Subject: Breaker feeder bucket for our 18 in space

Hello,

We build motor control centers and need a plug-in feeder bucket: a withdrawable unit with one three-phase circuit breaker, an outside handle and its own door. Plant electricians will use it to add or change a feed without rewiring the cabinet. We expect 3,000 a year at a middle price. The handle drive, bus connection and latches should also serve later sizes.

It is rated 600 V, 60 Hz, 125 A at 40 °C and 25 kA at 600 V, in a ventilated indoor Type 1 cabinet to UL 845. Phases need 25.4 mm through air and 50.8 mm over surfaces.

The space is 457 mm high. The unit stands on a pan that takes 346 ±2 mm, with 5 mm free each side higher up. Plain flanges run along both sides for latching. The door is 383 x 440 mm, hung at the left on 3/16 in pins, its inner face 194.5 mm before the unit's back.

Behind the back stand three vertical round bars, 15.9 mm thick at 69.85 mm pitch, centres 72 mm back, the middle one 53.5 mm right of centre. They may be 1.5 mm out sideways and creep 1.5 mm lengthwise. A 6.35 mm earth bar stands 162 mm right of centre, its edge flush with their fronts; earth must make first and break last. An interlock keeper plate stands 2 to 5 mm behind the back, 141 mm right and 190 to 223 mm up.

One electrician fits it: under 15 kg with door, and at most 150 N to push it on. Switching and resetting take at most 100 N; the handle's stops stand 150 N. At rest the handle stands no more than 100 mm before the door. An 8 mm padlock locks it off.

When on, the door must stay shut unless deliberately released with a tool, and the unit must neither plug in nor pull out. With the door open it must not switch on, except for a test.

Regards

---

The cabinet fixes the envelope, the bars and the door. What remains is to join a copper contact to a badly placed bar, to work a stiff breaker toggle with one hand, and to make three dangerous actions impossible. The breaker is a bought, sealed 250 A frame with a 125 A trip, rated 25 kA at 600 V. I assume its toggle needs 160 N at reset.

**A frame that breathes**

The unit loses an estimated 40 W. A closed box would trap that heat, so I take a saddle: a back and two sides, open above and below, in 1.9 mm steel, 346 wide and 425 high. A riveted strap ties the sides at the top and serves for lifting. Even with the door counted in, at 12.8 kg, the unit puts 126 N on it, and a 15 mm rear lip gives the strap its stiffness. Two stops bent up from its front edge end 3 mm below the top of the space, so that the unit can lean only about a degree towards the bars.

Four latches hold the saddle. Ordinary screws would need nuts in the cabinet's flanges, which are plain. So a screwdriver pushes a sprung stud in 3.2 mm and turns it half a turn. A bent pawl then climbs behind the flange; its 12 mm ear at 15 degrees draws the unit in by about 3 mm. On release, a square on the stud drops into a square hole in the saddle and stops it from working loose.

**Contacts that follow the bars**

Each phase has a U-shaped jaw whose own arms are the springs. Pure copper with separate steel springs would conduct better, but needs more pieces. I choose 1.9 mm CuCr1Zr strip, bought hard. The throat is 12.8 mm wide at rest and the bar 15.9, so each arm moves 1.5 mm and presses with an estimated 55 N.

A rigidly mounted jaw fails at the brief's limit: with the bar 1.5 mm off centre, one arm would lose practically all its spread. So each jaw floats 2 mm either way across the bar and 2 mm in all along it, in a pocket between a moulded base and cap. Ledges in the cap hold its tabs against pulling out.

The most heavily loaded copper is a neck of 20 x 1.9 = 38 mm², which carries 3.3 A/mm². The 70 mm² lead behind it runs at 1.8. Leads are welded on ultrasonically, which spares the strip's temper.

Base and cap are glass-filled thermoset, because they sit against warm copper and must resist tracking. With two neighbouring jaws floated towards each other, 69.85 − 30.4 − 4 = 35 mm of air remains. The surface path is harder. Fins 7 mm high on the cap enter slots in the base and lengthen it to an estimated 53 mm in that worst position.

The earth jaw stands on 40 mm brass posts on bare spots of the back. It reaches about 20 mm farther than the phase jaws and, with these centred, touches its bar nearly 20 mm before they touch theirs.

**From 160 N at the toggle to a hand's force**

A slide on the toggle would be the simplest operator, but it passes the whole 160 N to the hand, and the limit is 100. A rotary handle on the door would part from the breaker whenever the door opens, so it could not hold a padlocked breaker off during work inside. I therefore put a lever on the unit itself, showing through a window in the door.

The lever turns a 12 mm crank through 150 degrees. A link swings a bail about the toggle's own axis, and a fork on the bail carries the toggle. At reset the toggle asks 160 N x 65.5 mm = 10.5 N·m. The link acts 28 mm from the bail's pivot, so it carries 375 N. Even at the crank's full arm that is 4.5 N·m, or 42 N at the grip, 107 mm from the shaft, before friction. A longer lever would ease this further, but at on every 10 mm of lever adds 5 mm in front of the door.

The toggle needs 20 degrees each way, and the bail swings just under 44 in all. Play and flexing take an estimated 1.8 degrees. That leaves little for scatter between pieces, so the fork has slots that let it shift 1.5 mm (1.3 degrees) each way. It is set at assembly until a tripped breaker resets. At off the crank lies 5 degrees past centre, so the toggle cannot push the handle up.

**Three things that must not happen**

The bail does most of this work, since it always knows where the toggle is.

- *Opening the door at on.* A cam on the bail lets a sprung catch rise 8 mm behind a hook on the door. It clears the hook by 2 mm at off, so about 6 mm overlap at on. A screwdriver turns a stud in the door 19 degrees to press the catch down.
- *Switching on with the door open.* A sprung bolt stands under a tooth of the crank. The shut door pushes it back 9 mm; so can a finger, for a test.
- *Racking at on.* A claw on the bail comes 25 mm out of the back, round the cabinet's keeper. At off it lies inside.

**Making it**

At 3,000 a year, the saddle and door are turret-punched and folded, and most other sheet pieces laser-cut and bent. That asks for one bend radius per sheet where possible. The handle housing, with its bearings, bosses and padlock rib, is a zinc die casting with 2.2 mm walls. The stab block is compression moulded with draft and no undercuts. The phase jaws are stamped, studs and rivets cold headed, the shaft turned. Dies and moulds suit the pieces that later sizes will share. Standard screws, clinch nuts, blind rivets, brass posts and the latches' conical springs are bought.

Assembly starts with the painted saddle: clinch nuts, cover plates, latches, grommet and earth jaw. Barrier and breaker follow from the front. The stab base, the jaws with their leads, and the cap go on from behind. The operator is built on the bench around its bracket and goes in as one unit. Then the fork is fitted and set, and the strap riveted on last. The door is built separately.

**Check against the brief**

- Space: met. The saddle is 346 wide; rivet heads add 1.7 mm a side near the top, where 5 is free. Height is 425, or 454 over the strap's stops, where 457 is free; the door is 383 x 440, as asked.
- Mass: met, 12.8 kg with door.
- Bar position: met sideways with the unit centred in its pan, 2 mm each way against 1.5. Missed by 0.5 mm off centre: a pan that takes 348 lets the unit stand 1 mm to one side, so a bar can be 2.5 mm out, and one arm then loses 0.5 of its 1.5 mm spread. Side guides must hold the unit within 0.5 mm of centre, or the float must grow. Lengthwise the float is 2 mm in all against 1.5 of creep, but a jaw that starts at the wrong end will slip on the bar instead; to be tested.
- Air between phases: met at the jaws, 35 mm; at the lugs it rests on the breaker's own case, to be confirmed. Surface path: estimated 53 mm against 50.8, a thin margin, to be measured on mouldings.
- Air from phase to earth: missed beside the earth jaw, if the 25.4 mm holds there too. The right-hand bar's centre is 162 − 123.35 = 38.65 mm from the jaw's. Half the bar takes 7.95 and the spread arm abreast of it 6.5, so about 24 mm remains, and under 23 with the bar 1.5 mm out. An insulating sheet, fixed to the unit's back, must stand between them.
- 125 A at 40 °C, 25 kA and UL 845: to be tested. The breaker's rating does not prove the jaws and leads.
- Push-on force: estimated 100 N, to be tested.
- Earth first and last: met by nearly 20 mm with the unit pushed on square and the jaws centred, and by about 11 mm if a bar is 1.5 mm out and its jaw has floated 2 mm the other way. The earth jaw sits 255 mm below the phase jaws, so each degree of lean towards the bars costs 4.5 mm, and the 457 − 425 = 32 mm above the saddle would allow several. The strap's stops leave 3 mm, 157 mm before the edge on which the unit leans. That is 1.1 degrees, or 5 mm, so 11 − 5 = 6 mm remains; on 30 mm posts earth would come 4 mm late. To be tested. The jaw grips 22 mm behind the earth bar's edge and ends 105 mm behind the unit's back. So the bar must be at least 25 mm deep, with free room beside it that far, and the top of the space must be closed over the stops, to 175 mm before the back. Can you confirm these?
- Hand force: met, 42 N before friction, if the breaker keeps to 160 N.
- 150 N on the stops: the shaft holds, at about 183 MPa in shear even if one cheek takes it all, where S355 yields at 355 / √3 = 205. The cast stop faces, which see about 2 kN, are to be tested.
- Handle in front of the door: met at on, 86 mm, and at off, 58. Missed after a trip, when the handle rests in the middle and stands out about 150 mm until it is reset. A lever 50 mm shorter would ask 4.5 N·m / 57 mm = 79 N before friction, and its grip would run into the housing. Can you allow the 150 mm until reset?
- Padlock: met for the shackle, with 8.5 mm holes. Missed with welded contacts, when 150 N at the grip can bring the handle to off, as told below.
- Interlocks: met in geometry; forcing them is to be tested.
- Price and sharing with later sizes: not costed.

The main weak spot is a heavy hand on welded contacts. At on the crank's working arm is only 6.34 mm, so 150 N at the grip puts 16.1 N·m / 6.34 mm = 2.5 kN into the link. That is above its 1.7 kN pin-ended buckling load, and it would twist the bail past yield. The handle could then reach off, and take a padlock, over live contacts. Link, bail and the bracket's web, which takes the same twist, must be strengthened, by an amount still to be worked out, until 150 N with the toggle stuck at on cannot bring the handle to off. The toggle then takes about 1 kN, six times its reset force, which the breaker's maker must confirm: if it snaps, the handle reaches off all the same. The other price is the fork, which has to be set by hand on every unit.

The model that follows still has the weak link, bail and web, and lacks the insulating sheet beside the earth jaw and the side guides or wider float for the phase jaws. Please hold back its release until these are put right, the breaker's maker has confirmed the load on the toggle and you have confirmed the cabinet's sizes round the earth bar and the stops. The tripped handle waits only for your answer.

design.py (build123d, millimetres) builds the pieces and their assembly, and ends with product, the parts list, where each made piece names the folder of its shop programs. Its other words: bodies: what moves as one, the first standing still; joins: how the copies of a body hold; joints: a tree, each at 0 in the pose drawn; after: joints that move first; holds_by: the pair that keeps a setting, or hand, or load; flexible: thin and springy; stops: copies that meet at the end of a range; loops: pins that close a linkage; followers: pushed along until they touch; springs: their two ends; order: each copy with the way it comes from, and how far; show: about six seconds of the product at work; stands: false if it is held, hung or bolted down; mounted: what a wall, door or bench holds; set: formed after fitting; hosted: borne by the machine named in part_of; pushed: stays until it is moved on; part_of: the larger machine; yearly: how many are made in a year; spec: the ratings, loads, sizes and flows of such a product; turn: leaves its place by turning; tools: tool points with their payload; harnesses: wires and cables with their ends, holds and runs, cut to length. Part 1 of 2:

FILE: design.py
"""Plug-in feeder bucket for a motor control center: 18 in, 125 A, 600 V."""
from math import atan2, cos, degrees, radians, sin

from build123d import *


# Sheet gauges and common holes; steel is bent on an inner radius of one thickness, S355 on a larger one
THICK, GA11, GA13, GA14, GA16 = 4.76, 3.04, 2.28, 1.9, 1.52
M5, M5_CLEAR, M6_CLEAR, CLINCH_HOLE, RIVET_HOLE, WASHER_T = 5, 5.5, 6.6, 6.4, 4.1, 1.2

# Saddle
WIDTH, HEIGHT, DEPTH = 346, 425, 160
STEP, FRONT = 10, 188
SIDE_X = WIDTH / 2
FLANGE_X = SIDE_X - STEP
HEEL_DEPTH, HEEL_HEIGHT = 85, 38  # the right side is cut away at its lower front
NOTCH_X, NOTCH_HEIGHT = -59, 57
SPARE_HOLES = [(x, z) for x in (-145, -18) for z in (142.5, 256.5)] + [
    (3, 284), (46, 16), (61.5, 347.5), (61.5, 319.5), (49.5, 328.5), (84, 328.5)]

# Fillers, cover strip and top strap
FILLER_W, FILLER_H, FILLER_X = 126, 71, -106
FILLER_RIVETS = [(-45.5, 27), (54, 27), (54, -20.5)]
STRIP_W, STRIP_H, STRIP_X, STRIP_Z = 30, 104, 150.5, 325  # lower end
STRIP_RIVETS = [(-2, 15), (-2, -21)]
STRAP_W, STRAP_TAB, STRAP_Y = 53, 19, -131
STRAP_LIP = 15  # stiffens the rear edge, so that the unit can be lifted by the strap
STRAP_STOP_X, STRAP_STOP_W, STRAP_STOP_H = 140, 20, 29  # end 3 below the top of the 457 space, so that the unit cannot lean far towards the bus
STRAP_RIVETS = [(-18, -11), (17, -11)]
BACK_RIVETS = [(FILLER_X + x, z) for x, y in FILLER_RIVETS for z in (FILLER_H / 2 + y, HEIGHT - FILLER_H / 2 - y)] + [
    (STRIP_X + x, STRIP_Z + y) for x, y in STRIP_RIVETS]

# Push-and-turn latches
LATCH_X = 161
LATCHES = [(-LATCH_X, 321), (-LATCH_X, 104), (LATCH_X, 393.5), (LATCH_X, 104)]
STOP_RISE, STOP_D, STOP_FLATS = 16.5, 6, 10
HEAD_D, HEAD_H, HEAD_EDGE, SLOT_W, SLOT_DEPTH = 11, 5, 1, 1.4, 2
COLLAR_D, STUD_D, STUD_SQUARE, STUD_RISE, STUD_PUSH = 8, 6.5, 4.5, 10, 3.2
LOCK_FLATS, LOCK_L, LOCK_HOLE, NECK_D = 6, 2.8, 6.3, 5.9  # a square on the stud sits in the saddle until the stud is pushed
PAWL_REACH, PAWL_EAR, PAWL_HUB, PAWL_RAMP = 22, 19, 7, 15

# Breaker, 250 A frame with a 125 A trip
BREAKER_X, BREAKER_Z = 74.5, 203.5
BREAKER_W, BREAKER_H, BREAKER_D, END_D, POLE = 114, 199, 93, 87.5, 38.1
MOUNT_SPAN, MOUNT_FOOT = 177, 24
LUG_SPAN, LUG_W, LUG_L, LUG_D, LUG_RISE, LUG_BORE = 163, 22, 30, 27, 48, 17
TOGGLE_PIVOT, TOGGLE_RISE, TOGGLE_L, TOGGLE_W, TOGGLE_T = 49, 2, 73, 18, 8
THROW, OVERTRAVEL = 20, 2  # up to on, and down through off to reset; the operator goes further, for its play
STROKE = THROW + OVERTRAVEL
BARRIER_T, BARRIER_W, BARRIER_TOP, FLAP_D, FLAP_H = 0.8, 122, 114, 92, 46
BREAKER_Y = -GA14 - BARRIER_T
POLES = [BREAKER_X + k * POLE for k in (-1, 0, 1)]
BREAKER_SCREWS = [(BREAKER_X + i * POLE / 2, BREAKER_Z + j * MOUNT_SPAN / 2) for i in (-1, 1) for j in (-1, 1)]

# Leads and grommet
LEAD_D, CORE_D = 13.2, 9.5
LEAD_LENGTHS = [(140, 140), (110, 140), (110, 141)]  # behind and before the grommet
GROMMET_X, GROMMET_Z, GROMMET_L, GROMMET_W, GROMMET_PITCH = 71.5, 402, 88, 35, 24
GROMMET_HOLE, GROMMET_GROOVE, GROMMET_LIP = (76, 24), GA14 + 0.15, 3  # the groove takes the coated sheet

# Stab block, heights from the saddle's back; the jaws take 5/8 in round bus bars at 2 3/4 in
STAB_X, STAB_Z, BUS_PITCH, BUS_D = 53.5, 309, 69.85, 15.9
POST_D, POST_H = 12, 4
PLATE_Z, RIM_Z, JAW_Z, CAP_TOP, STAB_WALL = 12, 24, 26, 46, 4
JAW_W, JAW_ROOT, JAW_TIP, JAW_ARM, JAW_LEAN, JAW_R = 30, 26, 16, 47, 10, 3
THROAT_R, JAW_FLARE, JAW_MOUTH = 16, 20, 12
JAW_NECK, JAW_TAB_W, JAW_TAB, JAW_TAIL = 20, 28, 27, 21
FLOAT, SIDE_FLOAT = 2, 2  # in all along the bar, and each way across it
POCKET_W, SPIGOT_D = JAW_W + 2 * SIDE_FLOAT + 0.2, 11
FIN_H, FIN_T = 7, 3  # a fin all round each web of the cap gives 50.8 over surfaces between the phases
POSTS = [(STAB_X + k * BUS_PITCH / 2, STAB_Z) for k in (-1, 1)]
PHASES = [STAB_X + k * BUS_PITCH for k in (-1, 0, 1)]

# Earth jaw, on two posts on bare spots of the back; it takes the edge of a 1/4 in earth bar before the jaws reach the bus
EARTH_X, EARTH_Z, EARTH_SPAN, EARTH_W, EARTH_MOUTH = 162, 54, 38, 21, 18
EARTH_SCREWS = [(EARTH_X, EARTH_Z + k * EARTH_SPAN / 2) for k in (-1, 1)]

# Handle; the housing's lengths are taken from its shaft, its heights from the escutcheon
HANDLE_X, SHAFT_Z = 142, 276
TRIP, SWING = 90, 150  # from off
ESC_W, ESC_H, ESC_Z, ESC_RIM, ESC_R = 56, 242, 270, 6.5, 6
WALL, PEDESTAL_W, PEDESTAL_H, PEDESTAL_ENDS = 2.2, 26, 22, (-92, 46)
BODY_W, BODY_H, BODY_ENDS, RIB_W = 21, 59, (-43.5, 28), 5.8
SHAFT_H, SHAFT_BORE, SHAFT_D, SHAFT_FLATS = 38, 10, 9.94, 7.5
SLEEVE_SEAT, SLEEVE_D = 13, 12.94  # the left bearing
HOUSING_SCREWS, TAP_DEPTH = (-82, 36), 12
PADLOCK_DROP, PADLOCK_D = 70, 8.5  # takes an 8 mm shackle
CHEEK_GAP, NECK_GAP, JOG = 21.6, 8, (-47, -54)
GRIP_AT, GRIP_TILT = (13, -106.5), 12
GRIP_W, GRIP_L, GRIP_D, FLAG_D, NECK_W, TANG_W = 26, 20, 12, 10, 9, 13
GRIP_SEAT, FLAG_BOSS = GRIP_D - 2.5, 4

# Linkage
CRANK_R, CRANK_OFF, BAIL_R, BAIL_ARM = 12, -154, 29.7, -56  # angles from forward, positive upward; at off the crank is 5 past centre
PLAY, PIVOT_BORE, EYE_BORE, LINK_W = 0.15, 8, 7, 12
PIN_D, PIN_TAIL, EYE_TAIL = PIVOT_BORE - 0.1, 5.5, 5
PIN_HOLE = PIN_D + 0.2
SHOULDER_RIVET = [(PIN_TAIL, GA11), (PIN_D, THICK + 2 * PLAY), (13, 2.5)]  # diameter and length of tail, shoulder and head
LINK_RIVET = [(EYE_TAIL, THICK), (EYE_BORE - 0.1, GA11 + 2 * PLAY), (10, 2)]
CRANK_X = HANDLE_X + GA11 / 2  # right face of crank, bail, catch and bolt
WEB_X = CRANK_X + PLAY  # left face of the link and of the bracket's web
SLEEVE_L = (CHEEK_GAP + GA11) / 2 - THICK
BAIL_REACH, BAIL_DISC, BAIL_GUIDES = 64, 47.5, [(54, 90), (38, 243)]  # two rivets in curved slots keep the bail flat on the web
FORK_SCREWS = [(24, 3), (35.5, -8), (35.5, 15)]
FORK_ADJUST = 1.5  # each way on its slots; the fork is set so that a tripped breaker resets
BAIL_TAPS = [(y, CRANK_X - BREAKER_X - x) for x, y in FORK_SCREWS]
LINK_SLOT, LINK_SLOT_AT = (7, 46), (GA11 + PLAY, -35)
SIDE_SCREWS = [(17 - FRONT, z) for z in (200, 320)]
FOOT_STUDS = [(SIDE_X - 13, z) for z in (170, 256)]

# Interlocks: the catch holds the door at on, and the bolt holds the handle off while the door is open. At on the bail's claw stands 25 out of
# the back, round a keeper plate of the cabinet (2 to 5 behind the back, up to 18 above the pivot), so the unit goes neither in nor out
CAM_LOW, CAM_HIGH, CLAW_R = 69, 77, 61
CLAW_SLOT, CLAW_SLOT_AT = (8, 34), (CRANK_X - THICK / 2, 251)
CATCH_ARM, CATCH_RISE, CATCH_EDGES, CATCH_BACK, NOSE_R = 63, 89, (-8.5, 11), 3.5, 5
FINGER_L, FINGER_W, FINGER_TOP = 56, 10, -16.5  # below the pivot, so that a pull on the door draws the finger in
BOLT_BACK, BOLT_DROP, BOLT_NOSE, BOLT_TAIL, BOLT_TAB, BOLT_TAB_L = 110, 2, 92, 10, 37, 45  # its rivet from the shaft, lengths from the rivet
BOLT_W, BOLT_TOP, BOLT_PUSH, BOLT_TRAVEL, TOOTH_REACH = 12, 7, 9, 11, 23.5
BOLT_SLOT, BOLT_SLOT_AT = (GA11 + 0.8, BOLT_W + 0.4), (0, BOLT_TOP - BOLT_W / 2)
SPRING_AT, SPRING_D, SPRING_WIRE, SPRING_L, SPRING_FREE, TONGUE = 32, 10, 0.9, 25, 34, (4, 6)

# Door
DOOR_W, DOOR_H, DOOR_RIM, DOOR_CORNER = 383, 440, 13, 2 * GA16
WINDOW_W, WINDOW_H, WINDOW_R, WINDOW_X, WINDOW_Y = 44, ESC_H - 8, 3, 336.5, 283
DOOR_SCREWS = [(DOOR_W - 9, y) for y in (DOOR_H - 36, 36)]
DOOR_SHANK, DOOR_THREAD, DOOR_SCREW_L, CLIP_D, CLIP_T = 6, 10, STUD_RISE + DOOR_RIM, 5, 0.7
HINGES, HINGE_X, HINGE_PIN, HINGE_L = (60, DOOR_H - 60), 5.8, 5, 30
HINGE_RIM, HINGE_NOTCH = 10, 64  # this rim is lower, to swing clear of the cabinet's face, and notched for its half of each hinge
# The escutcheon's middle behind the shut door: off the window's, so that this swings clear of the raised handle
DOOR_HANDLE_X, DOOR_HANDLE_Y = WINDOW_X - 4, WINDOW_Y - 2
HOOK_X, HOOK_REACH, HOOK_BARB, HOOK_DROP = 40, 22, 9, 3  # from the defeater's axis; the barb passes the finger before the bolt frees
HOOK_Y = DOOR_HANDLE_Y - ESC_Z + BREAKER_Z + TOGGLE_RISE + CATCH_RISE + FINGER_TOP + 2  # the barb clears the catch's finger by 2 at off
DEFEAT_AT, EARTH_STUD_AT = (DOOR_HANDLE_X - 77, HOOK_Y + HOOK_DROP), (35, 120)
DEFEAT_TURN, DEFEAT_TONGUE, DEFEAT_SEAT = 19, (-4.5, 3), Vector(-18, -3, -11)  # edges of its stop tongue, seat of its spring
DEFEAT_SHOULDER = GA16 + GA14 + 0.5
DOOR_FOOT, DOOR_TURN, DOOR_LEAN = (-423.5, 82, 0), 23.5, 9

# Blind rivet 4 x 8
BLIND_RIVET_D = 4  # body diameter
BLIND_RIVET_GRIP = GA14 + GA16
BLIND_RIVET_HEAD = 8.4  # head diameter
BLIND_RIVET_RIM = 0.59  # thickness of the head's rim, over the sheet
BLIND_RIVET_CROWN = 1.7  # height of the head over the sheet
BLIND_RIVET_SINK = 0.0  # depth of the 120 degree countersink, 0 for a dome head
BLIND_RIVET_BULB = 5.8  # diameter of the set blind end
BLIND_RIVET_MANDREL = 2.45  # mandrel diameter

# Earth post, a hexagon standoff M5 x 40; its length keeps earth first when the unit leans
HEXAGON_STANDOFF_MALE_M = 5  # both threads, major diameter
HEXAGON_STANDOFF_MALE_PITCH = 0.8  # thread pitch
HEXAGON_STANDOFF_MALE_L = 40  # length of the hexagon, the height that it gives
HEXAGON_STANDOFF_MALE_STUD = 8  # stud length
HEXAGON_STANDOFF_MALE_AF = 8  # width across flats
HEXAGON_STANDOFF_MALE_DEPTH = 10  # female thread depth
EARTH_POST = HEXAGON_STANDOFF_MALE_L

UP = (Align.CENTER, Align.CENTER, Align.MIN)
DOWN = (Align.CENTER, Align.CENTER, Align.MAX)


def polar(radius, angle):
    return radius * cos(radians(angle)), radius * sin(radians(angle))


def folded(points, t, radius=None):
    """Section of bent sheet about its middle line, with one inner radius or a list of them."""
    radii = radius if isinstance(radius, list) else [radius or t] * (len(points) - 2)
    with BuildSketch(mode=Mode.PRIVATE) as section:
        with BuildLine():
            FilletPolyline(*points, radius=[r + t / 2 for r in radii])
        trace(line_width=t)
    face = section.face()
    return face if face.normal_at().Z > 0 else -face


def patch(x0, y0, x1, y1):
    """Rectangle between two corners."""
    return Face.make_rect(x1 - x0, y1 - y0).moved(Pos((x0 + x1) / 2, (y0 + y1) / 2))


def outline(points, radius):
    """Counter-clockwise polygon with rounded corners."""
    face = Face(Wire.make_polygon(points))
    return face.fillet_2d(radius, face.vertices())


def tongue():
    """Stands in the end of a spring, whose seat is the origin."""
    with BuildSketch(mode=Mode.PRIVATE) as sketch:
        RectangleRounded(TONGUE[0], 2 * TONGUE[1], 1.5)
    return sketch.sketch


# Frame

def saddle_plate():
    t, side, flange = GA14, SIDE_X - GA14 / 2, FLANGE_X - GA14 / 2
    with BuildPart() as saddle:
        with BuildSketch():
            add(folded([(-side, -DEPTH), (-side, -t / 2), (side, -t / 2), (side, t / 2 - DEPTH), (flange, t / 2 - DEPTH), (flange, -FRONT)], t))
        extrude(amount=HEIGHT)
        with BuildSketch(Plane.XZ):  # corner notches
            add([patch(-SIDE_X, z, NOTCH_X, z + NOTCH_HEIGHT) for z in (0, HEIGHT - NOTCH_HEIGHT)])
        extrude(amount=3 * t, mode=Mode.SUBTRACT)
        extrude(patch(0, -FRONT, SIDE_X, -HEEL_DEPTH), HEEL_HEIGHT, mode=Mode.SUBTRACT)
        with BuildSketch(Plane.XZ):
            stops = [(x, z + STOP_RISE) for x, z in LATCHES]
            for places, d in ((SPARE_HOLES + BACK_RIVETS, RIVET_HOLE), (stops, M6_CLEAR),
                              (BREAKER_SCREWS, CLINCH_HOLE), (FOOT_STUDS + EARTH_SCREWS, M5_CLEAR)):
                with Locations(*places):
                    Circle(d / 2)
            with Locations((GROMMET_X, GROMMET_Z)):
                SlotOverall(*GROMMET_HOLE)
            with Locations(*LATCHES):
                Rectangle(LOCK_HOLE, LOCK_HOLE)
            with Locations(CLAW_SLOT_AT):
                Rectangle(*CLAW_SLOT)
        extrude(amount=t, mode=Mode.SUBTRACT)
        with BuildSketch(Plane.YZ):
            with Locations((STRAP_Y, HEIGHT)), Locations(*STRAP_RIVETS):
                Circle(RIVET_HOLE / 2)
        extrude(amount=SIDE_X, both=True, mode=Mode.SUBTRACT)
        with BuildSketch(Plane.YZ), Locations(*SIDE_SCREWS):
            Circle(M5_CLEAR / 2)
        extrude(amount=SIDE_X, mode=Mode.SUBTRACT)
    return saddle.part


def make_saddle():
    with BuildPart() as saddle:
        add(saddle_plate())
        for sink, mode in ((0, Mode.ADD), (GA14, Mode.SUBTRACT)):  # embossed posts of the stab block
            with Locations(Plane.XZ.offset(sink)), Locations(*POSTS):
                Cone(POST_D / 2, POST_D / 2 + POST_H, POST_H, align=DOWN, mode=mode)
        with Locations(Plane.XZ), Locations(*POSTS):
            Hole(CLINCH_HOLE / 2)
    return saddle.part


def riveted_plate(width, height, rivets):
    with BuildPart() as plate:
        with BuildSketch():
            RectangleRounded(width, height, 1)
            with Locations(*rivets):
                Circle(RIVET_HOLE / 2, mode=Mode.SUBTRACT)
        extrude(amount=GA16)
    return plate.part


def make_filler_plate():
    return riveted_plate(FILLER_W, FILLER_H, FILLER_RIVETS)


def make_cover_strip():
    return riveted_plate(STRIP_W, STRIP_H, STRIP_RIVETS)


def make_top_strap():
    t, end = GA16, SIDE_X - GA14 - GA16 / 2
    with BuildPart() as strap:
        with BuildSketch(Plane.XZ.offset(2 * t - STRAP_W / 2)):
            add(folded([(-end, -STRAP_TAB), (-end, -t / 2), (end, -t / 2), (end, -STRAP_TAB)], t))
        extrude(amount=STRAP_W - 2 * t)
        with BuildSketch(Plane.YZ):
            add(folded([(0, -t / 2), ((STRAP_W - t) / 2, -t / 2), ((STRAP_W - t) / 2, -STRAP_LIP)], t))
        extrude(amount=end - 1.5 * t, both=True)
        for x in (-STRAP_STOP_X, STRAP_STOP_X):  # stops, bent up from the front edge between reliefs
            extrude(patch(x - STRAP_STOP_W / 2 - t, -STRAP_W / 2, x + STRAP_STOP_W / 2 + t, 2 * t - STRAP_W / 2), -2 * t, mode=Mode.SUBTRACT)
            with BuildSketch(Plane.YZ.offset(x - STRAP_STOP_W / 2)):
                add(folded([(0, -t / 2), ((t - STRAP_W) / 2, -t / 2), ((t - STRAP_W) / 2, STRAP_STOP_H)], t))
            extrude(amount=STRAP_STOP_W)
        fillet(strap.edges().filter_by(Axis.Y).group_by(Axis.Z)[-1], 3)
        extrude(patch(end - 5, -STRAP_W / 2, SIDE_X, 2.5 - STRAP_W / 2), -STRAP_TAB, mode=Mode.SUBTRACT)  # clears the step
        with BuildSketch(Plane.YZ), Locations(*STRAP_RIVETS):
            Circle(RIVET_HOLE / 2)
        extrude(amount=SIDE_X, both=True, mode=Mode.SUBTRACT)
    return strap.part


def slotted_head():
    with BuildPart(mode=Mode.PRIVATE) as head:
        Cylinder(HEAD_D / 2, HEAD_H, align=UP)
        fillet(head.edges().sort_by(Axis.Z)[-1], HEAD_EDGE)
        with Locations((0, 0, HEAD_H)):
            Box(HEAD_D, SLOT_W, SLOT_DEPTH, align=DOWN, mode=Mode.SUBTRACT)
    return head.part


def slotted_stud(d, shoulder):
    with BuildPart(mode=Mode.PRIVATE) as stud:
        add(slotted_head())
        Cylinder(d / 2, shoulder, align=DOWN)
        Box(STUD_SQUARE, STUD_SQUARE, shoulder + GA13, align=DOWN)
        with Locations((0, 0, -shoulder - GA13)):
            Cylinder(3.5, 1, align=DOWN)  # peened end
    return stud.part


def make_latch_stud():
    with BuildPart() as stud:
        add(slotted_stud(NECK_D, STUD_RISE + GA14))
        Cylinder(COLLAR_D / 2, STUD_RISE - STUD_PUSH, align=DOWN)
        with BuildSketch(Plane.XY.offset(-STUD_RISE - GA14)):
            Circle(COLLAR_D / 2)
            Rectangle(LOCK_FLATS, LOCK_FLATS, mode=Mode.INTERSECT)
        extrude(amount=LOCK_L)
    return stud.part


def make_pawl():
    # Its ears are ramps that climb behind a flange of the cabinet; one meets the stop screw's nut when parked, the other when latched
    t, ear, knee = GA13, STOP_FLATS / 2, PAWL_HUB + 1
    tip = Vector(knee, t / 2) + polar(PAWL_EAR - PAWL_HUB, -PAWL_RAMP)
    with BuildPart() as pawl:
        with BuildSketch(Plane.YZ.offset(ear)):
            add(folded([(-tip.X, tip.Y), (-knee, t / 2), (knee, t / 2), tip], t))
        extrude(amount=PAWL_REACH - ear)

        def ear_corners():
            return pawl.edges().filter_by(lambda e: abs(e.length - t) < 0.01 and abs(e.center().Y) > knee + 1)

        chamfer(ear_corners().group_by(Axis.X)[-1], 10)
        fillet(ear_corners(), 2)
        with BuildSketch():
            with Locations((ear, 0)):
                RectangleRounded(2 * (PAWL_HUB + ear), 2 * PAWL_HUB, PAWL_HUB - 1)
            Rectangle(STUD_SQUARE + 0.1, STUD_SQUARE + 0.1, mode=Mode.SUBTRACT)
        extrude(amount=t)
    return pawl.part


# Line side

def make_grommet():
    length, width = GROMMET_HOLE
    with BuildSketch() as face:
        SlotOverall(GROMMET_L, GROMMET_W)
        with GridLocations(0, GROMMET_W + 2 * (60 - 2.5), 1, 2):  # waist
            Circle(60, mode=Mode.SUBTRACT)
        fillet(face.vertices().filter_by_position(Axis.X, -20, 20), 20)
    with BuildPart() as grommet:
        extrude(face.sketch, 4)
        with BuildSketch(Plane.XY.offset(2)):  # well inside the rim
            offset(face.sketch, -2.5)
        extrude(amount=2, mode=Mode.SUBTRACT)
        with BuildSketch():  # neck
            SlotOverall(length, width)
        extrude(amount=-GROMMET_GROOVE)
        with BuildSketch(Plane.XY.offset(-GROMMET_GROOVE)):  # rear lip
            SlotOverall(length + 2 * GROMMET_LIP, width + 2 * GROMMET_LIP)
        extrude(amount=-2)
        with BuildSketch():
            SlotOverall(length - 4, width - 4)
        extrude(amount=-GROMMET_GROOVE - 2, mode=Mode.SUBTRACT)
        with BuildSketch(), GridLocations(GROMMET_PITCH, 0, 3, 1):  # slit collars grip the leads
            Circle(LEAD_D / 2 - 0.3)
            with PolarLocations(LEAD_D / 2, 10):
                Rectangle(4.6, 1)
        extrude(amount=2, mode=Mode.SUBTRACT)
    return grommet.part


def make_barrier():
    t, fold = BARRIER_T, BREAKER_W / 2 + 2.5
    with BuildPart() as barrier:
        with BuildSketch(Plane.XZ.offset(-BARRIER_TOP)):
            add(folded([(fold - BARRIER_W, t / 2), (fold, t / 2), (fold, FLAP_D)], t, 2 * t))
        extrude(amount=BARRIER_TOP + BREAKER_H / 2)
        extrude(patch(BREAKER_W / 2, -BREAKER_H / 2, BARRIER_W, BARRIER_TOP - FLAP_H), FLAP_D, mode=Mode.SUBTRACT)
        with GridLocations(POLE, MOUNT_SPAN, 2, 2):
            Hole(M5_CLEAR / 2)
    return barrier.part


def make_stab_base():
    # Rimmed tray with a boss under each jaw and a sleeve over each post; between the phases the rim stays clear of the cap
    half, edge, apron, floor = 24, 26, 42, PLATE_Z + STAB_WALL
    lower = [(k * BUS_PITCH + x, y) for k in (-1, 0, 1) for x, y in ((-half, -edge), (-11, -apron), (11, -apron), (half, -edge))]
    tray = outline(lower + [(BUS_PITCH + half, edge), (-BUS_PITCH - half, edge)], 7)
    with BuildPart() as base:
        with BuildSketch(Plane.XY.offset(PLATE_Z)):
            add(tray)
        extrude(amount=RIM_Z - PLATE_Z, taper=2)
        with BuildSketch(Plane.XY.offset(RIM_Z)):
            offset(tray, -5.5)
        extrude(amount=floor - RIM_Z, taper=2, mode=Mode.SUBTRACT)
        with Locations((0, 0, floor)), GridLocations(BUS_PITCH, 0, 3, 1):
            Cone(6, 4, JAW_Z - floor, align=UP)
        with GridLocations(BUS_PITCH, 0, 2, 1):
            with Locations((0, 0, floor)):
                Cone(10, 9.8, RIM_Z - floor, align=UP)
            with Locations((0, 0, PLATE_Z)):
                Cone(10, 10.5, PLATE_Z - POST_H + 2, align=DOWN)
                Cone(SPIGOT_D / 2 - 0.1, SPIGOT_D / 2 + 0.15, RIM_Z - PLATE_Z, align=UP, mode=Mode.SUBTRACT)
                Cone(M5_CLEAR / 2 + 0.25, M5_CLEAR / 2, PLATE_Z - POST_H, align=DOWN, mode=Mode.SUBTRACT)
            with Locations((0, 0, POST_H)):
                Cone(POST_D / 2 + 2.3, POST_D / 2 + 0.3, 2, align=DOWN, mode=Mode.SUBTRACT)
        with BuildSketch(Plane.XY.offset(RIM_Z)), GridLocations(BUS_PITCH, 0, 2, 1):  # slots for the cap's fins
            Rectangle(FIN_T + 0.6, JAW_ROOT)
        extrude(amount=floor - RIM_Z, taper=1, mode=Mode.SUBTRACT)
    return base.part


def cap_windows():
    """Notches in the pockets' end walls: low ones over the jaws' tabs, a high one for each lead."""
    with BuildPart(mode=Mode.PRIVATE) as windows:
        with BuildSketch(Plane.XY.offset(RIM_Z)), GridLocations(BUS_PITCH, 0, 3, 1):
            Rectangle(JAW_TAB_W + 2 * SIDE_FLOAT + 1, 2 * JAW_TAB)
        extrude(amount=JAW_Z + GA14 + 0.3 - RIM_Z, taper=3)
        with BuildSketch(Plane.XY.offset(RIM_Z)), Locations((0, JAW_ROOT / 2 + STAB_WALL)), GridLocations(BUS_PITCH, 0, 3, 1):
            Rectangle(LEAD_D + 4, 3 * STAB_WALL)
        extrude(amount=CAP_TOP - STAB_WALL - RIM_Z, taper=3)
    return windows.part


def make_stab_cap():
    # Three pockets in which the jaws float, joined by webs with screw collars
    pocket_l, height = JAW_ROOT + FLOAT, CAP_TOP - RIM_Z
    with BuildPart() as cap:
        with BuildSketch(Plane.XY.offset(RIM_Z)):
            Rectangle(2 * BUS_PITCH, JAW_ROOT)
        extrude(amount=STAB_WALL, taper=2)
        with BuildSketch(Plane.XY.offset(RIM_Z)), GridLocations(BUS_PITCH, 0, 3, 1):
            RectangleRounded(POCKET_W + 2 * STAB_WALL, pocket_l + 2 * STAB_WALL, STAB_WALL)
        extrude(amount=height, taper=1)
        with BuildSketch(Plane.XY.offset(CAP_TOP)), GridLocations(BUS_PITCH, 0, 3, 1):
            Rectangle(POCKET_W + 0.8, pocket_l + 0.7)
        extrude(amount=-height, taper=1, mode=Mode.SUBTRACT)
        add(cap_windows(), mode=Mode.SUBTRACT)
        for reach in (STAB_WALL + FIN_H, -FIN_H):
            with BuildSketch(Plane.XY.offset(RIM_Z)), GridLocations(BUS_PITCH, 0, 2, 1):
                Rectangle(FIN_T, JAW_ROOT + 2 * FIN_H)
            extrude(amount=reach, taper=1)
        with Locations((0, 0, RIM_Z)), GridLocations(BUS_PITCH, 0, 2, 1):
            Cone(9, 8.6, height, align=UP)  # keeps 25.4 of air between jaw and screw
            Cone(SPIGOT_D / 2 - 0.25, SPIGOT_D / 2, RIM_Z - PLATE_Z - 0.5, align=DOWN)  # lengthens the creepage path
            Cone(M5_CLEAR / 2 + 0.15, M5_CLEAR / 2, RIM_Z - PLATE_Z, align=DOWN, mode=Mode.SUBTRACT)
            Cone(M5_CLEAR / 2, M5_CLEAR / 2 + 0.1, STAB_WALL, align=UP, mode=Mode.SUBTRACT)
            with Locations((0, 0, STAB_WALL)):
                Cone(5.4, 5.8, height - STAB_WALL, align=UP, mode=Mode.SUBTRACT)
    return cap.part


def sprung_arms(width, mouth):
    """U with tapered arms and flared tips, at rest; the bar spreads it."""
    t, root = GA14, JAW_ROOT / 2
    corner = Vector(width / 2, t / 2)
    throat = corner + polar(JAW_ARM, 90 + JAW_LEAN)
    tip = throat + polar(mouth, 90 - JAW_FLARE)
    with BuildPart(mode=Mode.PRIVATE) as arms:
        with BuildSketch(Plane.XZ):
            add(folded([(-p.X, p.Y) for p in (tip, throat, corner)] + [corner, throat, tip], t, [THROAT_R, JAW_R, JAW_R, THROAT_R]))
        extrude(amount=root, both=True)
        with BuildSketch(Plane.YZ):
            half = [(root, 0), (root, 12), (JAW_TIP / 2, JAW_ARM - 6), (JAW_TIP / 2, tip.Y + t)]
            Polygon(*half, *[(-y, z) for y, z in reversed(half)], align=None)
        extrude(amount=width, both=True, mode=Mode.INTERSECT)
    return arms.part


def make_jaw():
    # Its tabs lie under the cap's ledges; the wide one takes the lead. The throat has a film of contact grease
    with BuildPart() as jaw:
        add(sprung_arms(JAW_W, JAW_MOUTH))
        with BuildSketch():
            add([patch(-w / 2, y, w / 2, JAW_TAB) for w, y in ((JAW_NECK, -JAW_TAIL), (JAW_TAB_W, JAW_ROOT / 2 + 2))])
        extrude(amount=GA14)
    return jaw.part


def make_earth_jaw():
    with BuildPart() as jaw:
        add(sprung_arms(EARTH_W, EARTH_MOUTH))
        with BuildSketch():
            RectangleRounded(11, EARTH_SPAN + 15, 2)
            with GridLocations(0, EARTH_SPAN, 1, 2):
                Circle(M5_CLEAR / 2, mode=Mode.SUBTRACT)
        extrude(amount=GA14)
    return jaw.part


# Handle

def make_escutcheon():
    with BuildPart() as tray:
        add(escutcheon_form(0, ESC_RIM))
        add(escutcheon_form(GA16, ESC_RIM), mode=Mode.SUBTRACT)
        with BuildSketch(), Locations((0, SHAFT_Z - ESC_Z)):
            add(housing_holes())
        extrude(amount=GA16, mode=Mode.SUBTRACT)
    return tray.part


def escutcheon_form(inset, height):
    with BuildPart(mode=Mode.PRIVATE) as form:
        with BuildSketch(Plane.XY.offset(inset)):
            RectangleRounded(ESC_W - 2 * inset, ESC_H - 2 * inset, ESC_R - inset)
        extrude(amount=height - inset)
        fillet(form.edges().group_by(Axis.Z)[0], 3.5 - inset)
    return form.part


def housing_holes():
    # Two screw holes and the slots of link and bolt, shared by escutcheon and bracket
    with BuildSketch(mode=Mode.PRIVATE) as holes:
        with Locations(*[(0, y) for y in HOUSING_SCREWS]):
            Circle(M5_CLEAR / 2)
        with Locations(LINK_SLOT_AT):
            SlotOverall(LINK_SLOT[1], LINK_SLOT[0], rotation=90)
        with Locations(BOLT_SLOT_AT):
            Rectangle(*BOLT_SLOT)
    return holes.sketch


def deck_edges(part):
    """Rim of the pedestal's face, and the roots of what stands on it."""
    return part.faces().filter_by(Plane.XY).sort_by(Axis.Z)[1].edges()


def housing_form(inset):
    """Pedestal and nose of the housing; with an inset, the room inside them."""
    (low, high), (chin, brow) = PEDESTAL_ENDS, BODY_ENDS
    with BuildPart(mode=Mode.PRIVATE) as form:
        for z, half, y0, y1 in ((PEDESTAL_H, BODY_W / 2, chin, brow), (BODY_H, BODY_W / 2 - 0.6, chin + 1.5, brow - 4)):
            with BuildSketch(Plane.XY.offset(z - inset)):
                add(patch(inset - half, y0 + inset, half - inset, y1 - inset))
        loft(ruled=True)
        fillet(form.edges().group_by(Axis.Z)[-1].sort_by(Axis.Y)[-1], 11 - inset)
        fillet(form.edges().group_by(Axis.Z)[-1].sort_by(Axis.Y)[0], 4 - inset)
        rim = [e for e in form.edges() if abs(e.center().X) > 1 and e.center().Z > PEDESTAL_H]
        fillet(rim, 0.8 if inset else 2)
        with BuildSketch(), Locations((0, (low + high) / 2)):
            RectangleRounded(PEDESTAL_W - 2 * inset, high - low - 2 * inset, 4.5 - inset)
        extrude(amount=PEDESTAL_H - inset, taper=1.3)
        if inset:
            fillet(deck_edges(form.part), 0.8)
    return form.part


def housing_casting():
    (low, high), (chin, brow) = PEDESTAL_ENDS, BODY_ENDS
    with BuildPart() as rib:
        crest = [(low + 3, PEDESTAL_H), (high - 1.6, PEDESTAL_H), (high - 4, 45), (brow - 11, BODY_H - 0.5), (chin - 10, BODY_H - 0.5), (low + 9, 46)]
        with BuildSketch(Plane.YZ) as side:
            Polygon(*crest, align=None)
            fillet(side.vertices().filter_by_position(Axis.Y, 40, BODY_H).filter_by_position(Axis.X, low, 0), 16)
            fillet(side.vertices().filter_by_position(Axis.Y, 40, BODY_H).filter_by_position(Axis.X, 0, high), 4)
        extrude(amount=RIB_W, both=True)
        with BuildSketch(Plane.XZ), Locations((0, PEDESTAL_H)):
            Trapezoid(RIB_W, BODY_H - PEDESTAL_H, 89.3, align=(Align.CENTER, Align.MIN))
        extrude(amount=-low, both=True, mode=Mode.INTERSECT)
        fillet([e for e in rib.edges() if abs(e.center().X) > 1 and e.center().Z > PEDESTAL_H + 1], 1)
    with BuildPart() as casting:
        add(housing_form(0))
        add(rib.part)
        fillet(deck_edges(casting.part), 0.4)
        add(housing_form(WALL), mode=Mode.SUBTRACT)
        with Locations(*[(0, y) for y in HOUSING_SCREWS]):  # cored screw bosses
            Cone(4.5, 5, PEDESTAL_H - WALL, align=UP)
            fillet(casting.edges(Select.LAST).filter_by(lambda e: e.is_closed).group_by(Axis.Z)[-1], 0.8)
            Cone(1.9, 1.45, PEDESTAL_H - 4, align=UP, mode=Mode.SUBTRACT)
    return casting.part


def make_handle_housing():
    casting = housing_casting()
    with BuildPart() as housing:
        add(casting)
        with Locations(*[(0, y) for y in HOUSING_SCREWS]):
            Cylinder(M5 / 2, TAP_DEPTH, align=UP, mode=Mode.SUBTRACT)
            Cylinder(2.1, TAP_DEPTH + 3, align=UP, mode=Mode.SUBTRACT)
        with BuildSketch(Plane.YZ):
            for y, d in ((0, SHAFT_BORE), (-PADLOCK_DROP, PADLOCK_D)):
                with Locations((y, SHAFT_H)):
                    Circle(d / 2)
        extrude(amount=BODY_W, both=True, mode=Mode.SUBTRACT)
        with BuildSketch(Plane.YZ), Locations((0, SHAFT_H)):
            Circle(SLEEVE_SEAT / 2)
        extrude(amount=-BODY_W, mode=Mode.SUBTRACT)
    return housing.part


def shaft_square(play=0, turn=0):
    with BuildSketch(mode=Mode.PRIVATE) as square:
        Circle((SHAFT_D + play) / 2)
        Rectangle(SHAFT_FLATS + play, SHAFT_FLATS + play, rotation=turn, mode=Mode.INTERSECT)
    return square.sketch


def make_left_cheek():
    """Half of the lever. Its back edge lies on the pedestal at off, its heel at on."""
    t, back, front = GA13, SHAFT_H - PEDESTAL_H, 19
    wide, narrow = (CHEEK_GAP + t) / 2, (NECK_GAP + t) / 2
    heel = [Vector(back, y).rotate(Axis.Z, 180 - SWING) for y in (-10.5, -5)]
    neck = GRIP_L / 2 - WALL - 0.3
    tang = [(TANG_W / 2, -neck), (TANG_W / 2, neck), (NECK_W / 2, neck), (NECK_W / 2, GRIP_L / 2 + 0.2), (TANG_W / 2 + 1, GRIP_L / 2 + 0.2)]
    tang = [Vector(p).rotate(Axis.Z, GRIP_TILT) + GRIP_AT for p in [(-x, y) for x, y in reversed(tang)] + tang]
    with BuildPart() as cheek:
        with BuildSketch(Plane.YZ):
            add(folded([(front, wide), (JOG[0], wide), (JOG[1], narrow), (GRIP_AT[1] - GRIP_L, narrow)], t, 1.5 * t))
        extrude(amount=2 * front, both=True)
        with BuildSketch():
            Polygon((1 - back, 0), (-back, JOG[0] + 12), (-back, -PADLOCK_DROP), *tang, (front, -PADLOCK_DROP), (front, JOG[0] + 12), *heel,
                    polar(back - 1, 190 - SWING), align=None)
            Circle(back - 1)
            add(shaft_square(0.1, CRANK_OFF), mode=Mode.SUBTRACT)
            with Locations((0, -PADLOCK_DROP)):
                Circle(PADLOCK_D / 2, mode=Mode.SUBTRACT)
        extrude(amount=CHEEK_GAP, mode=Mode.INTERSECT)
    return cheek.part


def make_right_cheek():
    return mirror(make_left_cheek(), Plane.XY)


def grip_slots():
    """The necks of the cheeks pass through the grip's upper wall."""
    with BuildPart(mode=Mode.PRIVATE) as slots:
        with BuildSketch(), Locations((0, GRIP_L / 2)), GridLocations(NECK_GAP + GA13, 0, 2, 1):
            Rectangle(GA13 + 0.4, 3 * WALL)
        extrude(amount=NECK_W / 2, taper=1.5)
    return slots.part


def grip_half(depth):
    with BuildPart(mode=Mode.PRIVATE) as half:
        with BuildSketch():
            RectangleRounded(GRIP_W, GRIP_L, 3)
        extrude(amount=depth, taper=1.5)
        fillet(half.edges().group_by(Axis.Z)[-1], 1.5)
        with BuildSketch():
            RectangleRounded(GRIP_W - 2 * WALL, GRIP_L - 2 * WALL, 1)
        extrude(amount=depth - WALL, taper=1.5, mode=Mode.SUBTRACT)
        fillet(half.edges(Select.LAST).group_by(Axis.Z)[-1], 0.6)
        Cone(NECK_GAP / 2 - 0.5, NECK_GAP / 2 - 0.3, depth - WALL, align=UP)
        add(grip_slots(), mode=Mode.SUBTRACT)
    return half.part


def make_grip():
    with BuildPart() as grip:
        add(grip_half(GRIP_D))
        with Locations((0, 0, GRIP_SEAT - WALL)):
            Cone(6.4, 6.5, GRIP_D - GRIP_SEAT, align=UP)
        with Locations((0, 0, GRIP_SEAT)):
            Cone(4.7, 4.9, GRIP_D - GRIP_SEAT, align=UP, mode=Mode.SUBTRACT)
        Cone(1.9, 2, GRIP_SEAT, align=UP, mode=Mode.SUBTRACT)
        Cylinder(NECK_GAP / 2, FLAG_BOSS, align=UP, mode=Mode.SUBTRACT)
    return grip.part


def make_grip_flag():
    """The grip's rear half, which faces the operator when the handle is on."""
    with BuildPart() as flag:
        add(grip_half(FLAG_D))
        with Locations((0, 0, -FLAG_BOSS)):  # the boss reaches into the front half, for two diameters of thread
            Cone(NECK_GAP / 2 - 0.6, NECK_GAP / 2 - 0.5, FLAG_BOSS, align=UP)
            Cone(1.45, 1.3, FLAG_BOSS + FLAG_D - WALL, align=UP, mode=Mode.SUBTRACT)
    return flag.part


def make_shaft():
    end = CHEEK_GAP / 2 + GA13
    with BuildPart() as shaft:
        extrude(shaft_square(), end, both=True)
        with Locations((0, 0, -GA11 / 2)):  # right journal, up to the crank
            Cylinder(SHAFT_D / 2, (CHEEK_GAP - GA11) / 2, align=DOWN)
        with Locations((0, 0, end + 0.3), (0, 0, -end - 0.3)):  # peened over the cheeks
            Cylinder(SHAFT_BORE / 2 + 0.5, 0.6)
    return shaft.part


def make_sleeve():
    # The left journal; the cheek clamps it and the crank against the shaft's shoulder
    with BuildPart() as sleeve:
        Cylinder(SLEEVE_D / 2, SLEEVE_L, align=UP)
        Hole(SHAFT_BORE / 2)
    return sleeve.part


def make_crank():
    # At off its tooth stands over the lock bolt; the tooth's back pushes the bolt aside, so the handle always goes to off
    hub, eye, pin, tooth = 10, 6, Vector(polar(CRANK_R, CRANK_OFF)), Vector(-TOOTH_REACH, BOLT_TOP + 0.7)
    with BuildPart() as crank:
        with BuildSketch():
            with BuildLine():
                ThreePointArc(polar(hub, 30), polar(17, 110), tooth)
                Polyline(tooth, tooth + (7.5, 0), pin - (eye, 0))
                boss = CenterArc(pin, eye, 180, 96)
                rim = CenterArc((0, 0), hub, -84, 114)
                Line(boss @ 1, rim @ 0)
            make_face()
            add(shaft_square(0.1, CRANK_OFF), mode=Mode.SUBTRACT)
            with Locations(pin):
                Circle(EYE_TAIL / 2 + 0.05, mode=Mode.SUBTRACT)
        extrude(amount=THICK, dir=(0, 0, 1))
    return crank.part


def link_blank():
    # Its knee passes under the shaft when the handle is on
    knee = (5, -8)
    with BuildPart() as link:
        with BuildSketch():
            for eye in ((0, 0), (LINK.length, 0)):
                SlotCenterPoint((Vector(eye) + knee) / 2, eye, LINK_W)
        extrude(amount=GA11)
    return link.part


def make_link():
    with BuildPart() as link:
        add(link_blank())
        with Locations((0, 0), (LINK.length, 0)):
            Hole(EYE_BORE / 2)
    return link.part


def bail_blank():
    # Swings in line with the toggle and carries the fork; its cam works the door catch and ends in the claw
    t, low, high, root, reach = THICK, -15, 25, 45, BAIL_REACH - THICK / 2
    start, foot, crest, gullet, heel, point = 58, 90, 108, 131, 153, 168  # angles round cam and claw
    with BuildPart() as bail:
        with BuildSketch(Plane.XZ.offset(-high)):
            add(folded([(root, t / 2), (reach, t / 2), (reach, BAIL_TAPS[0][1] + 7.5)], t, 2 * t))
        extrude(amount=high - low)
        fillet(bail.edges().group_by(Axis.Z)[-1].filter_by(Axis.X), 3)
        with BuildSketch():
            with BuildLine():
                Polyline(polar(BAIL_DISC, -30), (root, low), (root, high), polar(CAM_LOW, start))
                CenterArc((0, 0), CAM_LOW, start, foot - start)
                Line(polar(CAM_LOW, foot), polar(CAM_HIGH, crest))
                CenterArc((0, 0), CAM_HIGH, crest, heel - crest)
                Line(polar(CAM_HIGH, heel), polar(CLAW_R, point))
                CenterArc((0, 0), CLAW_R, gullet, point - gullet)
                SagittaArc(polar(CLAW_R, gullet), polar(BAIL_DISC, gullet), (CLAW_R - BAIL_DISC) / 2)
                CenterArc((0, 0), BAIL_DISC, gullet, 330 - gullet)
            make_face()
            for radius, angle in BAIL_GUIDES:
                SlotArc(Edge.make_circle(radius, Plane.XY, angle - STROKE - 1, angle + STROKE + 1), PIN_D + 0.5, mode=Mode.SUBTRACT)
            with Locations(polar(BAIL_R, BAIL_ARM)):
                Circle(EYE_TAIL / 2 + 0.05, mode=Mode.SUBTRACT)
        extrude(amount=t, dir=(0, 0, 1))
    return bail.part


def make_bail():
    with BuildPart() as bail:
        add(bail_blank())
        Hole(PIVOT_BORE / 2)
        with BuildSketch(Plane.YZ.offset(BAIL_REACH)), Locations(*BAIL_TAPS):
            Circle(M5 / 2)
        extrude(amount=-THICK, mode=Mode.SUBTRACT)
    return bail.part


def make_fork():
    gap, side = TOGGLE_T / 2 + 0.2, TOGGLE_W / 2 + 1
    end = FORK_SCREWS[1][0] + 7.5
    with BuildPart() as fork:
        with BuildSketch() as plate:
            Polygon((-14, -15), (end, -15), (end, 22), (-14, 22), (-14, gap), (side + 1, gap), (side + 1, -gap), (-side, -gap), (-side, -1), (-14, -1),
                    align=None)
            fillet(plate.vertices().filter_by_position(Axis.X, -14, -14).filter_by_position(Axis.Y, 0, 22), 3)
            fillet(plate.vertices().filter_by_position(Axis.X, side, end) + plate.vertices().group_by(Axis.Y)[0].sort_by(Axis.X)[:1], 2)
            with Locations(*FORK_SCREWS):
                SlotCenterToCenter(2 * FORK_ADJUST, M5 + 0.2, rotation=90, mode=Mode.SUBTRACT)
        extrude(amount=GA11)
    return fork.part


def make_door_catch():
    """Its finger rises behind the door's hook when the bail's cam lets the nose drop."""
    t, (low, high), under, nose = GA11, CATCH_EDGES, FINGER_TOP - FINGER_W, CAM_HIGH + NOSE_R - CATCH_RISE
    with BuildPart() as catch:
        with BuildSketch(Plane.XZ.offset(-high)):
            add(folded([(0, t / 2), (CATCH_ARM, t / 2), (CATCH_ARM, FINGER_L)], t, 2 * t))
        extrude(amount=high - under)
        with BuildSketch(Plane.YZ):  # the finger drops beside the lock bolt
            Polygon((high, 0), (high, 18), (FINGER_TOP, 31), (FINGER_TOP, FINGER_L), (under, FINGER_L), (under, 20), (low, 11), (low, 0), align=None)
        extrude(amount=CATCH_ARM + t, mode=Mode.INTERSECT)
        with BuildSketch():  # rear arm, nose and spring tongue
            Polygon((0, low), (0, high), (-10, high), (SPRING_D - SPRING_AT, CATCH_BACK), (-CATCH_ARM, CATCH_BACK), (-CATCH_ARM, low), align=None)
            SlotArc(Edge.make_line((-CATCH_ARM, nose), (-CATCH_ARM, CATCH_BACK - NOSE_R)), 2 * NOSE_R)
            add(Pos(-SPRING_AT, CATCH_BACK) * tongue())
        extrude(amount=t)
        Hole(PIN_HOLE / 2)
    return catch.part


def make_lock_bolt():
    # Its spring sets the nose under the crank's tooth; the shut door, or an electrician's finger, pushes the tab back
    t, top, low, high, root = GA11, BOLT_TOP + BOLT_DROP, -18, -8, 24
    with BuildPart() as bolt:
        with BuildSketch(Plane.XZ.offset(-high)):
            add(folded([(root, t / 2), (BOLT_TAB, t / 2), (BOLT_TAB, BOLT_TAB_L)], t, 2 * t))
        extrude(amount=high - low)
        fillet(bolt.edges().group_by(Axis.Z)[-1].filter_by(Axis.X), 2)
        with BuildSketch():
            Polygon((0, low), (root, low), (root, high), (root + 5, top - BOLT_W), (BOLT_NOSE, top - BOLT_W), (BOLT_NOSE, top), (0, top),
                    (-BOLT_TAIL, top - 3), (-BOLT_TAIL, high), align=None)
            add(Pos(-BOLT_TAIL, 0) * Rot(Z=90) * tongue())
            SlotCenterPoint((BOLT_TRAVEL / 2, 0), (0, 0), PIN_HOLE, mode=Mode.SUBTRACT)
        extrude(amount=t)
    return bolt.part


def make_catch_spring():
    with BuildPart() as spring:
        Cylinder(SPRING_D / 2, SPRING_L, align=UP)
        Hole(SPRING_D / 2 - SPRING_WIRE)
    return spring.part


def spring_window(slack):
    """Room for a spring that stands below its seat, the origin."""
    with BuildSketch(mode=Mode.PRIVATE) as window:
        RectangleRounded(SPRING_D + 3, SPRING_L + slack, 1, align=(Align.CENTER, Align.MAX))
        add(tongue(), mode=Mode.SUBTRACT)
    return window.sketch


def make_bracket():
    # Carries the whole operator, from the saddle's flange to its back
    t, web, outer = GA11, WEB_X + GA11 / 2, FLANGE_X - GA14 - GA11 / 2
    low, high, jog, arch, sole, ankle = 185, 331, -156, 246, 158, 268
    with BuildPart() as bracket:
        with BuildSketch():
            add(folded([(HANDLE_X - 14, t / 2 - FRONT), (outer, t / 2 - FRONT), (outer, jog), (web, jog + outer - web),
                        (web, -GA14 - t / 2), (SIDE_X - 5, -GA14 - t / 2)], t))
        extrude(amount=high)
        with BuildSketch(Plane.YZ):  # arched over the link
            Polygon((-FRONT, low), (jog - 7, low), (jog - 7, arch), (jog + 23, arch), (PIVOT.Y - 10, low + 5), (PIVOT.Y + 4, low), (PIVOT.Y + 4, sole),
                    (0, sole), (0, ankle), (-16, ankle), (PIVOT.Y - 14, high), (-FRONT, high), align=None)
            add(Pos(CATCH_SEAT.Y, CATCH_SEAT.Z + SPRING_L) * spring_window(7), mode=Mode.SUBTRACT)
            add(Pos(BOLT_SEAT.Y + SPRING_L, BOLT_SEAT.Z) * Rot(Z=-90) * spring_window(1), mode=Mode.SUBTRACT)
            with Locations(*[(at.Y, at.Z) for at in WEB_PINS]):
                Circle(PIN_TAIL / 2 + 0.05, mode=Mode.SUBTRACT)
        extrude(amount=SIDE_X, mode=Mode.INTERSECT)
        with BuildSketch(Plane.XZ.offset(FRONT - t)), Locations((HANDLE_X, SHAFT_Z)):
            add(housing_holes())
        with BuildSketch(Plane.YZ.offset(outer - t / 2)), Locations(*SIDE_SCREWS):
            SlotCenterToCenter(3, M5_CLEAR)
        with BuildSketch(Plane.XZ.offset(GA14)), Locations(*FOOT_STUDS):
            Circle(M5 / 2)
        extrude(amount=t, mode=Mode.SUBTRACT)
    return bracket.part


def stepped_rivet(sizes):
    (tail_d, tail), (d, shoulder), (head_d, head) = sizes
    with BuildPart() as rivet:
        Cylinder(d / 2, shoulder, align=UP)
        Cylinder(tail_d / 2, tail, align=DOWN)
        with Locations((0, 0, shoulder)):
            Cylinder(head_d / 2, head, align=UP)
        fillet(rivet.edges().sort_by(Axis.Z)[-1], HEAD_EDGE)
        with Locations((0, 0, -tail)):
            Cylinder(0.75 * tail_d, 1.5, align=DOWN)  # set head
    return rivet.part


def make_shoulder_rivet():
    return stepped_rivet(SHOULDER_RIVET)


def make_link_rivet():
    return stepped_rivet(LINK_RIVET)


# Door: z = 0 is its inner face

def make_door():
    t, corner = GA16, DOOR_CORNER
    with BuildPart() as door:
        for plane, across, along, rim in ((Plane.XZ.offset(corner - DOOR_H), DOOR_W, DOOR_H, HINGE_RIM), (Plane.YZ.offset(corner), DOOR_H, DOOR_W, DOOR_RIM)):
            with BuildSketch(plane):
                add(folded([(t / 2, t - rim), (t / 2, t / 2), (across - t / 2, t / 2), (across - t / 2, t - DOOR_RIM)], t))
            extrude(amount=along - 2 * corner)
        with Locations(*[(0, y, -t) for y in HINGES]):
            Box(2 * corner, HINGE_NOTCH, HINGE_RIM, align=DOWN, mode=Mode.SUBTRACT)
        with BuildSketch():
            with Locations((WINDOW_X, WINDOW_Y)):
                RectangleRounded(WINDOW_W, WINDOW_H, WINDOW_R)
            with Locations(*DOOR_SCREWS):
                Circle(DOOR_SHANK / 2 + 0.2)
            with Locations(DEFEAT_AT):
                Circle(STUD_D / 2 + 0.15)
        extrude(amount=t, mode=Mode.SUBTRACT)
    return door.part

def make_door_hook():
    # The upper jaw hooks behind the catch's finger, and its ramp passes a raised one; the lower jaw pushes the lock bolt back.
    # The defeater's tongue swings between their roots, and the short leg seats its spring
    t, low, high, root, barb, tip = GA14, -31, 30, -8, -HOOK_DROP, -HOOK_REACH - 20
    push = -FRONT - ESC_RIM - (BOLT.Y - BOLT_TAB - GA11 / 2 + BOLT_PUSH)
    (under, rest), (run, rise), seat = DEFEAT_TONGUE, polar(1, DEFEAT_TURN), DEFEAT_SEAT + (0, SPRING_L)
    stop = (under - (HOOK_X + t / 2) * rise) / run
    with BuildPart() as hook:
        with BuildSketch(Plane.XZ.offset(-high)):
            add(folded([(-10, -t / 2), (HOOK_X, -t / 2), (HOOK_X, push)], t))
        extrude(amount=high - low)
        with BuildSketch(Plane.YZ):
            Polygon((high, 0), (low, 0), (low, push), (stop, push), (stop, root), (barb + HOOK_BARB, root), (barb + HOOK_BARB, -HOOK_REACH),
                    (barb, -HOOK_REACH), (barb, -HOOK_REACH - 4), (barb + HOOK_BARB + 1, tip), (high / 2, tip), (high, root), align=None)
        extrude(amount=2 * HOOK_X, both=True, mode=Mode.INTERSECT)
        fillet(hook.edges().filter_by(Axis.X).filter_by_position(Axis.Z, push - 1, root - 1), 1.5)
        extrude(patch(HOOK_X - 3 * t, stop, HOOK_X + t, rest), root, mode=Mode.SUBTRACT)
        with BuildSketch(Plane.XZ.offset(-high)):
            add(folded([(0, -t / 2), (seat.X, -t / 2), (seat.X, seat.Z - SPRING_D / 2 - 1)], t))
        extrude(amount=high - seat.Y)
        with BuildSketch(Plane(seat, x_dir=(0, 0, 1), z_dir=(1, 0, 0))):
            add(tongue())
        extrude(amount=t / 2, both=True)
        Hole(STUD_D / 2 + 0.15)  # a pin through this hole and the door's locates it for welding
    return hook.part


def make_defeater_stud():
    return slotted_stud(STUD_D, DEFEAT_SHOULDER)


def make_defeater_arm():
    # A screwdriver turns it against its spring, and the long flange presses the catch's finger down
    t, (under, rest), seat = GA13, DEFEAT_TONGUE, DEFEAT_SEAT + (0, 0, DEFEAT_SHOULDER - GA16)
    low, high, root, presser, edge, depth = -10, 17, 24, 31, 5.5, 22
    with BuildPart() as lever:
        with BuildSketch():
            Polygon((-12, low), (6, low), (root, under), (HOOK_X + 5, under), (HOOK_X + 5, rest), (root, rest), (root, high), (root - 4, high),
                    (-6, 7), (-12, seat.Y), align=None)
            Rectangle(STUD_SQUARE + 0.1, STUD_SQUARE + 0.1, mode=Mode.SUBTRACT)
        extrude(amount=-t)
        for start, x, z, y0, y1 in ((root, presser, -depth, edge, high), (-12, seat.X, seat.Z - SPRING_D / 2 - 1, low, seat.Y)):
            with BuildSketch(Plane.XZ.offset(-y1)):
                add(folded([(start, -t / 2), (x, -t / 2), (x, z)], t))
            extrude(amount=y1 - y0)
        with BuildSketch(Plane(seat, x_dir=(0, 0, 1), z_dir=(1, 0, 0))):
            add(tongue())
        extrude(amount=t / 2, both=True)
    return lever.part


def make_hinge_leaf():
    # Its knuckle takes the cabinet's 3/16 in hinge pin
    t, r = GA16, HINGE_PIN / 2
    with BuildPart() as leaf:
        with BuildSketch(Plane.XZ):
            with Locations((0, -r - t)):
                Circle(r + t)
                Circle(r, mode=Mode.SUBTRACT)
                add(patch(0, 0, r + t, r + t), mode=Mode.SUBTRACT)
            add(patch(0, -t, 28, 0))
        extrude(amount=HINGE_L / 2, both=True)
        with Locations((17, 0)):  # locates it for welding
            Hole(2)
    return leaf.part


def make_door_screw():
    with BuildPart() as screw:
        add(slotted_head())
        Cylinder(DOOR_SHANK / 2, DOOR_SCREW_L, align=DOWN)
        with BuildSketch(Plane.XY.offset(-STUD_RISE - GA16)):  # groove for a DIN 6799 clip
            Circle(DOOR_SHANK)
            Circle(CLIP_D / 2, mode=Mode.SUBTRACT)
        extrude(amount=-CLIP_T - 0.05, mode=Mode.SUBTRACT)
    return screw.part


# Bought parts

def toggle_sector(radius, angle, hub):
    with BuildSketch(mode=Mode.PRIVATE) as sector:
        Circle(radius)
        Polygon((0, 0), polar(2 * radius, 90 - angle), (0, 2 * radius), polar(2 * radius, 90 + angle), align=None, mode=Mode.INTERSECT)
        Circle(hub)
    return sector.sketch
